# CF40 port to 1/4 inch gas line adapter

**Who and why**
- Builders and users of ultra-high-vacuum chambers need to connect a vent line, gas supply or gauge to a spare chamber port.
- The product is a one-unit adapter: a CF40 flange on one side, a 1/4 inch male face seal fitting on the other. It stays on during bake-out.

**Must mate with**
- Port, to ISO 3669: flange 69.3 to 70 mm outside, 12.7 to 13 mm thick; six M6 bolts in 6.7 mm holes on a 58.7 mm circle; copper gasket 2 mm thick in a 48.3 mm recess; knife edge on 41.9 mm, 0.65 mm below the face, with a 20 degree ramp. Leaks must be traceable with helium when the faces touch.
- Gas line: silver-plated female nut, 9/16-18 UNF, onto our class 2A thread. Seal crest on 7.85 mm; thread starts 4.8 mm behind it. Anything ahead of the thread must pass a 12.7 mm opening. Metal gasket 11.9 x 5.6 x 0.7 mm.
- Fitters hold the adapter's side with a 5/8 inch spanner and tighten the line's nut 1/8 turn past finger tight, or 1/4 turn on copper gaskets.

**Targets**
- Base pressure 1e-12 mbar; helium leak below 1e-9 mbar l/s.
- No gas pockets that bleed into the vacuum.
- Service and bake from -196 to 450 °C.
- Molecular conductance for nitrogen at least 0.25 l/s.
- Height from the port's sealing face at most 42 mm.
- Survives a 150 N sideways push at the line end, hot or cold.
- Tightening the line with two spanners must not twist any leak-tight joint in the adapter.

**Business**
- 1,000 a year, in lots of 100 to 200.
- Middle-priced: cost matters, but a leak costs the customer far more.
- Gaskets, bolts and the line's own fittings are not supplied.
- Processes and suppliers are open.

The designer's answer:

## What the two standards leave open

The port fixes the flange's front, and the gas line fixes the seal crest and thread. I can choose what lies between them: how the gas passage joins the flange, and how the thread is carried.

Three demands drive that choice:

- **Side push.** 150 N at the tip of a fitting up to 42 mm high bends whatever holds it.
- **Vacuum.** Any narrow gap open to the chamber bleeds gas for days, so the leak-tight joint must lie at the vacuum end of every gap.
- **Bake at 450 °C.** This rules out elastomers, grease and soft solder. Everything is austenitic stainless steel.

## Carrying the thread and closing the joint

| Option | Sized at 36.6 mm height | Result |
|---|---|---|
| Flange and threaded fitting turned in one piece | Blank 69.3 mm x 36.6 mm = 138 cm³, against 48 cm³ for the flange alone | No joint to leak, but about 90 cm³ more steel becomes swarf |
| Fixed threaded fitting, welded in | Reaction torque from the thread can reach the weld | Loses on the twisting target |
| Plain gland with a loose threaded nut | The spanner holds the nut, not the gland | Chosen |
| Stand-off tube, to let a torch in from outside | Even 6 mm more neck gives 42.6 mm | Too high |
| Weld at the flange's back | Leaves a gap about 10 mm long open to the vacuum | Bleeds gas |
| Weld inside the port, carrying everything | 150 N x 33.6 mm = 5.0 N m on π/4 x 6.4² x 0.6 = 19 mm³: 260 MPa | Above the 170 MPa yield |
| Weld inside the port, socket takes the bending | 56 MPa in the neck | Chosen |

The adapter therefore has three pieces: a flange, a gland set in a socket in its back, and a nut held captive on the gland's neck.

## Height and free travel

Heights are measured from the port's sealing face. The flange's back is at 12.8 mm. The nut is 17.7 mm long and gets 1.3 mm of lift, so the gland's collar starts at 31.8 mm. The seal crest lies 4.8 mm further on, at 36.6 mm.

At rest the nut can drop onto the flange. When the line's nut is run on, it draws the male nut up against the collar. The clamping force then runs through thread, collar, seal bead, gasket and the line's own gland. The weld is outside that loop.

## A socket for bending, a weld for sealing

The neck is 8.92 mm in an 8.9 mm socket, 7.6 mm deep, and is gripped over about 7 mm. A push at the crest gives 150 N x 23.95 mm = 3.6 N m at the socket's mouth. The neck with its 4.6 mm bore has a section modulus of 64.7 mm³, so bending is 56 MPa.

Below the neck, a 6.35 mm tail enters the 6.4 mm port and ends 1.5 mm under the flange's inner floor. It laps a 2.1 mm lip by 0.6 mm, of which the last 0.15 mm is chamfered. TIG without filler fuses the two from the vacuum side.

A groove behind the lip, 11 mm across and 1.1 mm wide, keeps the weld's heat from running straight into the flange. Two flutes down the socket connect that groove to the outside air. They carry purge gas to the weld's root, then rinse water, then test helium. No sealed pocket remains.

## The copper joint

The gasket is 2 mm thick, so with the faces touching it reaches 1.0 mm into each flange. A knife edge 0.65 mm down then bites 0.35 mm. The ramp drives the copper outward against the recess wall.

The ramp ends 1.0 mm short of the wall, which gives a turning tool room to finish the corner. The floor there is 1.44 mm deep, 0.44 mm clear of the gasket. Two grooves, 1.2 mm deep and midway between bolt holes, lead helium to the gasket's rim.

## The gas line's bead and bore

The bead has a 1.0 mm radius and stands 0.7 mm proud. A quarter turn closes 1.411 / 4 = 0.35 mm, shared by two beads, so the land behind stays clear of the gasket.

Conductance settles the bore. With 4.6 mm, 12.1 x 0.46³ / (3.39 + 1.33 x 0.46) = 0.29 l/s. A 4.0 mm bore gives 0.20 l/s and fails.

## Materials and processes for lots of 100 to 200

Forging or casting tools would not pay at this volume. All three pieces are turned from bar.

| Piece | Material | Process | What the process asks |
|---|---|---|---|
| Flange | 304L, low carbon for welding | Turned from a sawn slug; holes, grooves and flutes milled; cleaned | Recess and knife edge in one chucking, socket and port in the other; 0.25 mm radii in recess corners |
| Gland | 316L, low carbon for welding | Turned from round bar; bore reamed; bead polished; electropolished except on the press seat | Bead cut late and never gripped; a collar root radius that the nut's chamfer clears when the nut is centred |
| Male nut | 316 | Turned from 5/8 inch hexagon bar; passivated | Flats stay as drawn; a neck where the thread runs out |

The male thread stays bare because the line's nut brings the silver. No finished part is bought in, only bar. Gaskets and bolts come from the user.

## Assembly: the nut goes on first or never

1. Clean all three pieces.
2. Slide the nut over the gland's neck, thread toward the head.
3. Warm the flange to 300 °C. The socket opens by 8.9 x 17e-6 x 280 = 0.04 mm, more than the largest interference of 0.03 mm. Slip the neck in to the socket's floor and let it cool.
4. Turn the vacuum side up, so the nut drops clear of the flutes. Purge with argon and weld all round.
5. Check that the nut spins, then clean, helium test, cap and bag.

Pressing cold would risk galling and damage to the finished bead.

## Check against the brief

| Target | Verdict |
|---|---|
| CF40 interface | Met on sizes: 69.3 to 69.5 mm outside, 12.7 to 12.9 mm thick, six 6.7 mm holes on 58.7 mm, 48.3 mm recess, knife edge on 41.9 mm, 0.65 mm down with a 20 degree ramp. Drawn at the lower limits, the general tolerance could take the outside to 69.15 mm and the thickness to 12.6 mm, so the outside's tolerance runs upward only and the thickness is drawn at 12.8 mm. Any extra thickness comes off the nut's 1.3 mm lift |
| Helium access with faces touching | Met: two grooves to the gasket |
| Face seal interface | Met on sizes: crest on 7.85 mm, 12.65 mm collar; thread and make-up travel to be tested with gauges and a line nut |
| Base pressure and leak rate | To be tested; every unit is helium tested |
| No gas pockets | Met: the weld closes the vacuum side, the relief vents to air |
| -196 to 450 °C | Steel parts suit it; sealing after cycling to be tested |
| Conductance 0.25 l/s | Met: 0.29 l/s |
| Height 42 mm | Met: 36.6 mm |
| 150 N push | To be tested: bending alone is 56 MPa in the neck, against 170 MPa yield cold and about 100 MPa at 450 °C, but the weld's share at a loose fit and the socket's grip after baking are open, and need a sum before the test |
| No twist on leak-tight joints | To be tested: the held male nut takes the thread's torque, but friction through the gasket can still drag on the gland, and at the loosest fit the socket has no grip to keep that off the weld. The drag must be worked out before release; if it reaches the weld, the gland needs a key in the flange, which isn't in the model yet |
| 1,000 a year, middle price | Processes suit the lots; not costed |

Trade-offs I accept, except the first, which stays open:

- **Fit spread.** At the loose end the neck and socket are line to line, and the weld may share the side load; all of it would mean 260 MPa. If its share, once calculated, is too high hot or cold, the fit needs a closer tolerance with more least interference. At the tight end, 0.03 mm on 8.9 mm is a mismatch of 0.34 %, about four times the yield strain, so neck and socket take a small permanent set.
- **Gasket limit.** A copper gasket in the face seal holds the bake to about 200 °C. A full bake needs a stainless steel one.
- **No repair.** Nothing comes apart, so a scratched bead scraps the adapter.
- **Low hexagon.** It sits beside the port's bolt heads. The spanner's handle must lie between two of them, or the line is made up first.
- **Covered flutes.** At rest the nut nearly closes them, so it must be lifted for a helium test of the weld.

design.py (build123d, millimetres) builds the pieces and their assembly, and ends with product, the parts list, where each made piece names the folder of its shop programs. Its other words: bodies: what moves as one, the first standing still; joins: how the copies of a body hold; joints: a tree, each at 0 in the pose drawn; holds_by: the pair that keeps a setting, or hand, or load; stops: copies that meet at the end of a range; order: each copy with the way it comes from, and how far; show: about six seconds of the product at work; stands: false if it is held, hung or bolted down; mounted: what a wall, door or bench holds; part_of: the larger machine; yearly: how many are made in a year; spec: the ratings, loads, sizes and flows of such a product; tolerances: datums, sizes and fits that matter, by piece.

FILE: design.py
"""Ultra-high-vacuum adapter: CF40 flange to 1/4 inch male face seal."""
from math import radians, sqrt, tan

from build123d import *


# Flange: CF40 (2.75 inch) to ISO 3669, sealing face on z = 0
FLANGE_D = 69.3
FLANGE_T = 12.8  # the general tolerance of 0.1 keeps it within the port's 12.7 to 13
RIM_CHAMFER = 0.5
BOLTS = 6
BOLT_CIRCLE = 58.7
BOLT_START = 180 / BOLTS  # the leak-check grooves lie midway between holes
BOLT_HOLE = 6.7
HOLE_CHAMFER = 0.3
EDGE_BREAK = 0.15
RECESS_D = 48.3  # centres the copper gasket
KNIFE_D = 41.9
KNIFE_DEPTH = 0.65
KNIFE_R = 0.1  # the rounded tip
RAMP_ANGLE = 20
SEAL_D = 44.5  # the gasket touches the ramp only inside this
FOOT_W = 1.0  # flat between ramp and wall, widened for the turning tool
APEX_Z = KNIFE_DEPTH + KNIFE_R - KNIFE_R / tan(radians(90 - RAMP_ANGLE) / 2)  # the tip before it is rounded
RECESS_DEPTH = APEX_Z + ((RECESS_D - KNIFE_D) / 2 + KNIFE_R - FOOT_W) * tan(radians(RAMP_ANGLE))
FLOOR_DEPTH = 1.2
ROOT_R = 0.25
LEAK_W = 1.191  # 3/64 inch
LEAK_DEPTH = 1.2
PORT_D = 6.4
WELD_Z = 2.7  # the gland's tail ends here, inside the port
LIP_Z = 3.3  # back of the weld lip
UNDERCUT_D = 11.0  # weld relief behind the lip: holds in the heat and takes the purge gas
UNDERCUT_W = 1.1
STEP_D = 7.8
SEAT_D = 8.9  # socket that grips the gland's neck and takes the line's bending off the weld
SEAT_Z = 5.2  # its floor sets the gland's height
SEAT_R = 0.15
VENT_W = 2.381  # two flutes down the socket open the weld's root to argon, rinse and test helium
VENT_SPAN = 10.4

# Gland: 1/4 inch face seal, weld end on z = 0
GLAND_L = 33.9  # to the crest of the bead
BORE = 4.6
MOUTH_D = 5.0
MOUTH_Z = GLAND_L - 1.1
MOUTH_TAPER = 3.0  # length of the blend into the bore
BEAD_D = 7.85
BEAD_R = 1.0
BEAD_H = 0.7
BEAD_W = 2 * sqrt(BEAD_H * (2 * BEAD_R - BEAD_H))
LAND_Z = GLAND_L - BEAD_H
HEAD_D = 11.4
HEAD_CHAMFER = 0.3
COLLAR_D = 12.65
COLLAR_Z = GLAND_L - 4.8
COLLAR_T = 1.2
NECK_D = SEAT_D + 0.02  # light press fit, H7/p7
LEAD_L = 0.5  # lead-in of the fit
TAIL_D = 6.35  # 1/4 inch tube end
TAIL_L = SEAT_Z - WELD_Z

# Male nut: 9/16-18 UNF-2A with a 5/8 inch hexagon, back on z = 0
NUT_L = 17.7
NUT_BORE = 9.1
NUT_CHAMFER = 0.2  # clears the root of the collar
HEX_AF = 15.875
HEX_CORNERS = 18.1
HEX_H = 6.7  # at the root of its sloping top
HEX_SLOPE = 15
RELIEF_D = 12.0  # the neck under the thread
RELIEF_R = 0.4
THREAD_D = 14.2  # class 2A: major 14.03 to 14.25, pitch diameter 13.22 to 13.33; drawn plain
PITCH = 1.411
THREAD_Z = 10.2  # where the thread runs out
THREAD_CHAMFER = (THREAD_D - RELIEF_D) / 2
NUT_LIFT = WELD_Z + COLLAR_Z - FLANGE_T - NUT_L

FLANGE_TURN = 18
NUT_TURN = 3


def corners(sketch, *points):
    """The corners of a section that lie at these (radius, z)."""
    return [sketch.vertices().sort_by_distance(p)[0] for p in points]


def make_flange():
    with BuildPart() as flange:
        with BuildSketch(Plane.XZ) as section:
            knife, knife_root = (KNIFE_D / 2 - KNIFE_R, APEX_Z), (KNIFE_D / 2 - KNIFE_R, FLOOR_DEPTH)
            ramp_foot, wall_root = (RECESS_D / 2 - FOOT_W, RECESS_DEPTH), (RECESS_D / 2, RECESS_DEPTH)
            port_mouth, lip = (PORT_D / 2, FLOOR_DEPTH), (PORT_D / 2, LIP_Z)
            seat_mouth, seat_root = (SEAT_D / 2, FLANGE_T), (SEAT_D / 2, SEAT_Z)
            Polygon(port_mouth, knife_root, knife, ramp_foot, wall_root, (RECESS_D / 2, 0), (FLANGE_D / 2, 0),
                    (FLANGE_D / 2, FLANGE_T), seat_mouth, seat_root, (STEP_D / 2, SEAT_Z), (STEP_D / 2, LIP_Z), lip, align=None)
            with Locations((STEP_D / 2, LIP_Z)):
                Rectangle((UNDERCUT_D - STEP_D) / 2, UNDERCUT_W, align=Align.MIN, mode=Mode.SUBTRACT)
            fillet(corners(section, knife), KNIFE_R)
            fillet(corners(section, knife_root, ramp_foot, wall_root), ROOT_R)
            fillet(corners(section, seat_root), SEAT_R)
            chamfer(section.vertices().group_by(Axis.X)[-1], RIM_CHAMFER)
            chamfer(corners(section, port_mouth), HOLE_CHAMFER)
            chamfer(corners(section, seat_mouth, lip), EDGE_BREAK)
        revolve(axis=Axis.Z)
        with BuildSketch(Plane.XY.offset(LIP_Z + UNDERCUT_W)):  # vent flutes, hidden under the nut
            SlotOverall(VENT_SPAN, VENT_W)
        extrude(amount=FLANGE_T, mode=Mode.SUBTRACT)
        for face, edge in (Plane.XY.offset(FLANGE_T), HOLE_CHAMFER), (-Plane.XY, EDGE_BREAK):
            with Locations(face), PolarLocations(BOLT_CIRCLE / 2, BOLTS, BOLT_START):
                CounterSinkHole(BOLT_HOLE / 2, BOLT_HOLE / 2 + edge, counter_sink_angle=90)
        with BuildSketch():  # leak-check grooves, from the rim to the gasket
            Rectangle(2 * FLANGE_D, LEAK_W)
            Circle(RECESS_D / 2, mode=Mode.SUBTRACT)
        extrude(amount=LEAK_DEPTH, mode=Mode.SUBTRACT)
    return flange.part


def make_gland():
    with BuildPart() as gland:
        with BuildSketch(Plane.XZ) as section:
            bead_in, bead_out = (BEAD_D / 2 - BEAD_W / 2, LAND_Z), (BEAD_D / 2 + BEAD_W / 2, LAND_Z)
            mouth, weld_end, tail_root = (MOUTH_D / 2, MOUTH_Z), (BORE / 2, 0), (TAIL_D / 2, TAIL_L)
            neck_root, collar_back = (NECK_D / 2, COLLAR_Z), (COLLAR_D / 2, COLLAR_Z)
            collar_rim, head_root = (COLLAR_D / 2, COLLAR_Z + COLLAR_T), (HEAD_D / 2, COLLAR_Z + COLLAR_T)
            head_rim = (HEAD_D / 2, LAND_Z)
            with BuildLine():
                Polyline(bead_in, mouth, (BORE / 2, MOUTH_Z - MOUTH_TAPER), weld_end, (TAIL_D / 2, 0), tail_root,
                         (SEAT_D / 2 - SEAT_R, TAIL_L), (NECK_D / 2, TAIL_L + LEAD_L), neck_root,
                         collar_back, collar_rim, head_root, head_rim, bead_out)
                RadiusArc(bead_out, (BEAD_D / 2, GLAND_L), -BEAD_R)
                RadiusArc((BEAD_D / 2, GLAND_L), bead_in, -BEAD_R)
            make_face()
            fillet(corners(section, tail_root, neck_root, head_root, bead_out), ROOT_R)
            chamfer(corners(section, head_rim, collar_rim), HEAD_CHAMFER)
            chamfer(corners(section, collar_back, mouth), EDGE_BREAK)
        revolve(axis=Axis.Z)
    return gland.part


def make_male_nut():
    slope = tan(radians(HEX_SLOPE))
    with BuildPart() as nut:
        with BuildSketch(Plane.XZ) as section:
            relief_root = (RELIEF_D / 2, HEX_H)
            Polygon((NUT_BORE / 2, 0), (HEX_AF / 2, 0), (HEX_CORNERS / 2, (HEX_CORNERS - HEX_AF) / 2 * slope),
                    (HEX_CORNERS / 2, HEX_H - (HEX_CORNERS - RELIEF_D) / 2 * slope), relief_root, (RELIEF_D / 2, THREAD_Z),
                    (THREAD_D / 2, THREAD_Z + THREAD_CHAMFER), (THREAD_D / 2, NUT_L - THREAD_CHAMFER),
                    (RELIEF_D / 2, NUT_L), (NUT_BORE / 2, NUT_L), align=None)
            fillet(corners(section, relief_root), RELIEF_R)
            chamfer(section.vertices().group_by(Axis.X)[0], NUT_CHAMFER)
        revolve(axis=Axis.Z)
        with BuildSketch():
            RegularPolygon(HEX_AF / 2, 6, major_radius=False)
        extrude(amount=NUT_L, mode=Mode.INTERSECT)
    return nut.part


if __name__ == "__main__":
    assembly = Compound(children=[
        Location((0, 0, 0), (0, 0, FLANGE_TURN)) * make_flange(),  # Flange-1
        Location((0, 0, WELD_Z)) * make_gland(),  # Gland-1
        Location((0, 0, FLANGE_T), (0, 0, NUT_TURN)) * make_male_nut(),  # Male nut-1
    ])

product = {
    "name": "CF40 flange to 1/4 inch male face seal adapter",
    "yearly": 1000,
    "pieces": {
        "Flange": {"folder": "flange", "material": "stainless steel 304L", "finish": "stainless steel"},
        "Gland": {"folder": "gland", "material": "stainless steel 316L", "finish": "polished stainless steel"},
        "Male nut": {"folder": "male_nut", "material": "stainless steel 316", "finish": "stainless steel",
                     "threads": [{"male": True, "d": THREAD_D, "pitch": PITCH, "from": [0, 0, NUT_L], "to": [0, 0, THREAD_Z]}]},
    },
    "bodies": {"frame": ["Flange-1", "Gland-1"], "nut": ["Male nut-1"]},
    # The neck is shrunk in, with the flange at 300 C, so that nothing galls or pushes on the bead; this fit carries the bending.
    # One TIG seal weld without filler then fuses the tail's end to the lip, all round: the corner faces the port's mouth,
    # and its root is purged through the vent flutes. The weld's ripples are not drawn
    "joins": [["Gland-1", "Flange-1", "press"], ["Gland-1", "Flange-1", "weld"]],
    "joints": [{"name": "nut", "type": "turn-slide", "on": "frame", "moves": "nut", "at": [0, 0, FLANGE_T],
                "axis": [0, 0, 1], "range": [0, NUT_LIFT], "holds_by": "hand"}],
    "stops": [{"joint": "nut.slide", "at": 0, "between": ["Male nut-1", "Flange-1"]},
              {"joint": "nut.slide", "at": NUT_LIFT, "between": ["Male nut-1", "Gland-1"]}],
    "order": [{"put": ["Gland-1"]},
              {"put": ["Male nut-1"], "from": [0, 0, -1], "travel": 30},
              {"put": ["Flange-1"], "from": [0, 0, -1], "travel": 15}],
    "show": [{"move": {"nut.slide": NUT_LIFT, "nut.turn": 360}, "seconds": 3},
             {"move": {"nut.slide": 0, "nut.turn": 0}, "seconds": 3}],
    "part_of": "vacuum chamber",
    "stands": False, "mounted": ["Flange-1"],  # six bolts hold it to the chamber's port
    "tolerances": {
        "Flange": {"general": "ISO 2768-fH", "datums": [[0, RECESS_D / 2 + 1, 0], [0, RECESS_D / 2, 0.3]], "features": [
            {"at": [0, FLANGE_D / 2, FLANGE_T / 2], "size": [0, 0.2]},  # upward only: the port allows 69.3 to 70
            {"at": [0, RECESS_D / 2, 0.3], "size": [0, 0.1], "ra": 0.8},
            {"at": [0, KNIFE_D / 2, KNIFE_DEPTH], "size": [-0.05, 0.05], "position": 0.05, "ra": 0.4},  # knife edge
            {"at": [0, KNIFE_D / 4, FLOOR_DEPTH], "place": 0.05, "ra": 0.8},
            {"at": [0, PORT_D / 2, WELD_Z], "size": "H8", "ra": 0.8},
            {"at": [0, SEAT_D / 2, (SEAT_Z + FLANGE_T) / 2], "size": "H7", "position": 0.1, "ra": 0.8}],
            # Tip and cone, as far as the gasket touches: traced for form and roughness, no nick or burr under a x10 glass
            "seal": {"at": [0, KNIFE_D / 2, KNIFE_DEPTH], "to_d": SEAL_D, "place": 0.03, "run-out": 0.02, "ra": 0.4, "lay": "circular"}},
        "Gland": {"general": "ISO 2768-fH", "datums": [[HEAD_D / 2, 0, COLLAR_Z], [NECK_D / 2, 0, COLLAR_Z / 2]], "features": [
            {"at": [NECK_D / 2, 0, COLLAR_Z / 2], "size": [-0.005, 0.01], "ra": 0.8},
            {"at": [TAIL_D / 2, 0, TAIL_L / 2], "size": "h8"},
            {"at": [COLLAR_D / 2, 0, COLLAR_Z + COLLAR_T / 2], "size": "h10"},  # passes the female nut's thread
            {"at": [BORE / 2, 0, COLLAR_Z / 2], "size": "H11", "ra": 0.8}],  # reamed for its finish
            # The bead is polished; no scratch crosses it under a x10 glass
            "seal": {"at": [BEAD_D / 2, 0, GLAND_L], "profile": 0.02, "run-out": 0.02, "ra": 0.2, "lay": "circular"}},
        "Male nut": {"general": "ISO 2768-mK", "datums": [[(NUT_BORE + RELIEF_D) / 4, 0, NUT_L], [NUT_BORE / 2, 0, NUT_L / 2]],
                     "features": [{"at": [NUT_BORE / 2, 0, NUT_L / 2], "size": "H9"},
                                  {"at": [THREAD_D / 2, 0, (THREAD_Z + NUT_L) / 2], "size": [-0.05, 0.05]}]},  # and 2A ring gauges
    },
    "spec": {
        "mates": [["Flange-1", "CF40 flange", [0, 0, 0], [0, 0, -1]],
                  ["Gland-1", "face seal 1/4 male", [0, 0, WELD_Z + GLAND_L], [0, 0, 1]]],
        "vacuum": ["Flange-1", "Gland-1"], "wetted": ["Flange-1", "Gland-1"], "meets": ["N2", "Ar", "He"],
        "mbar": 1e-12, "bar": 1, "bake_c": 450, "range_c": [-196, 450], "celsius": [-196, 450],
        "loads": [{"on": "Gland-1", "newtons": 150, "way": [1, 0, 0], "at": [-HEAD_D / 2, 0, WELD_Z + MOUTH_Z]}],  # a hand's push
        "size": [FLANGE_D, FLANGE_D, WELD_Z + GLAND_L], "grams": 360,
        "flows": [{"of": "nitrogen", "bar": 1, "in": [0, 0, WELD_Z + MOUTH_Z], "out": [0, 0, FLOOR_DEPTH + 1], "bore": 4.4}],
    },
}
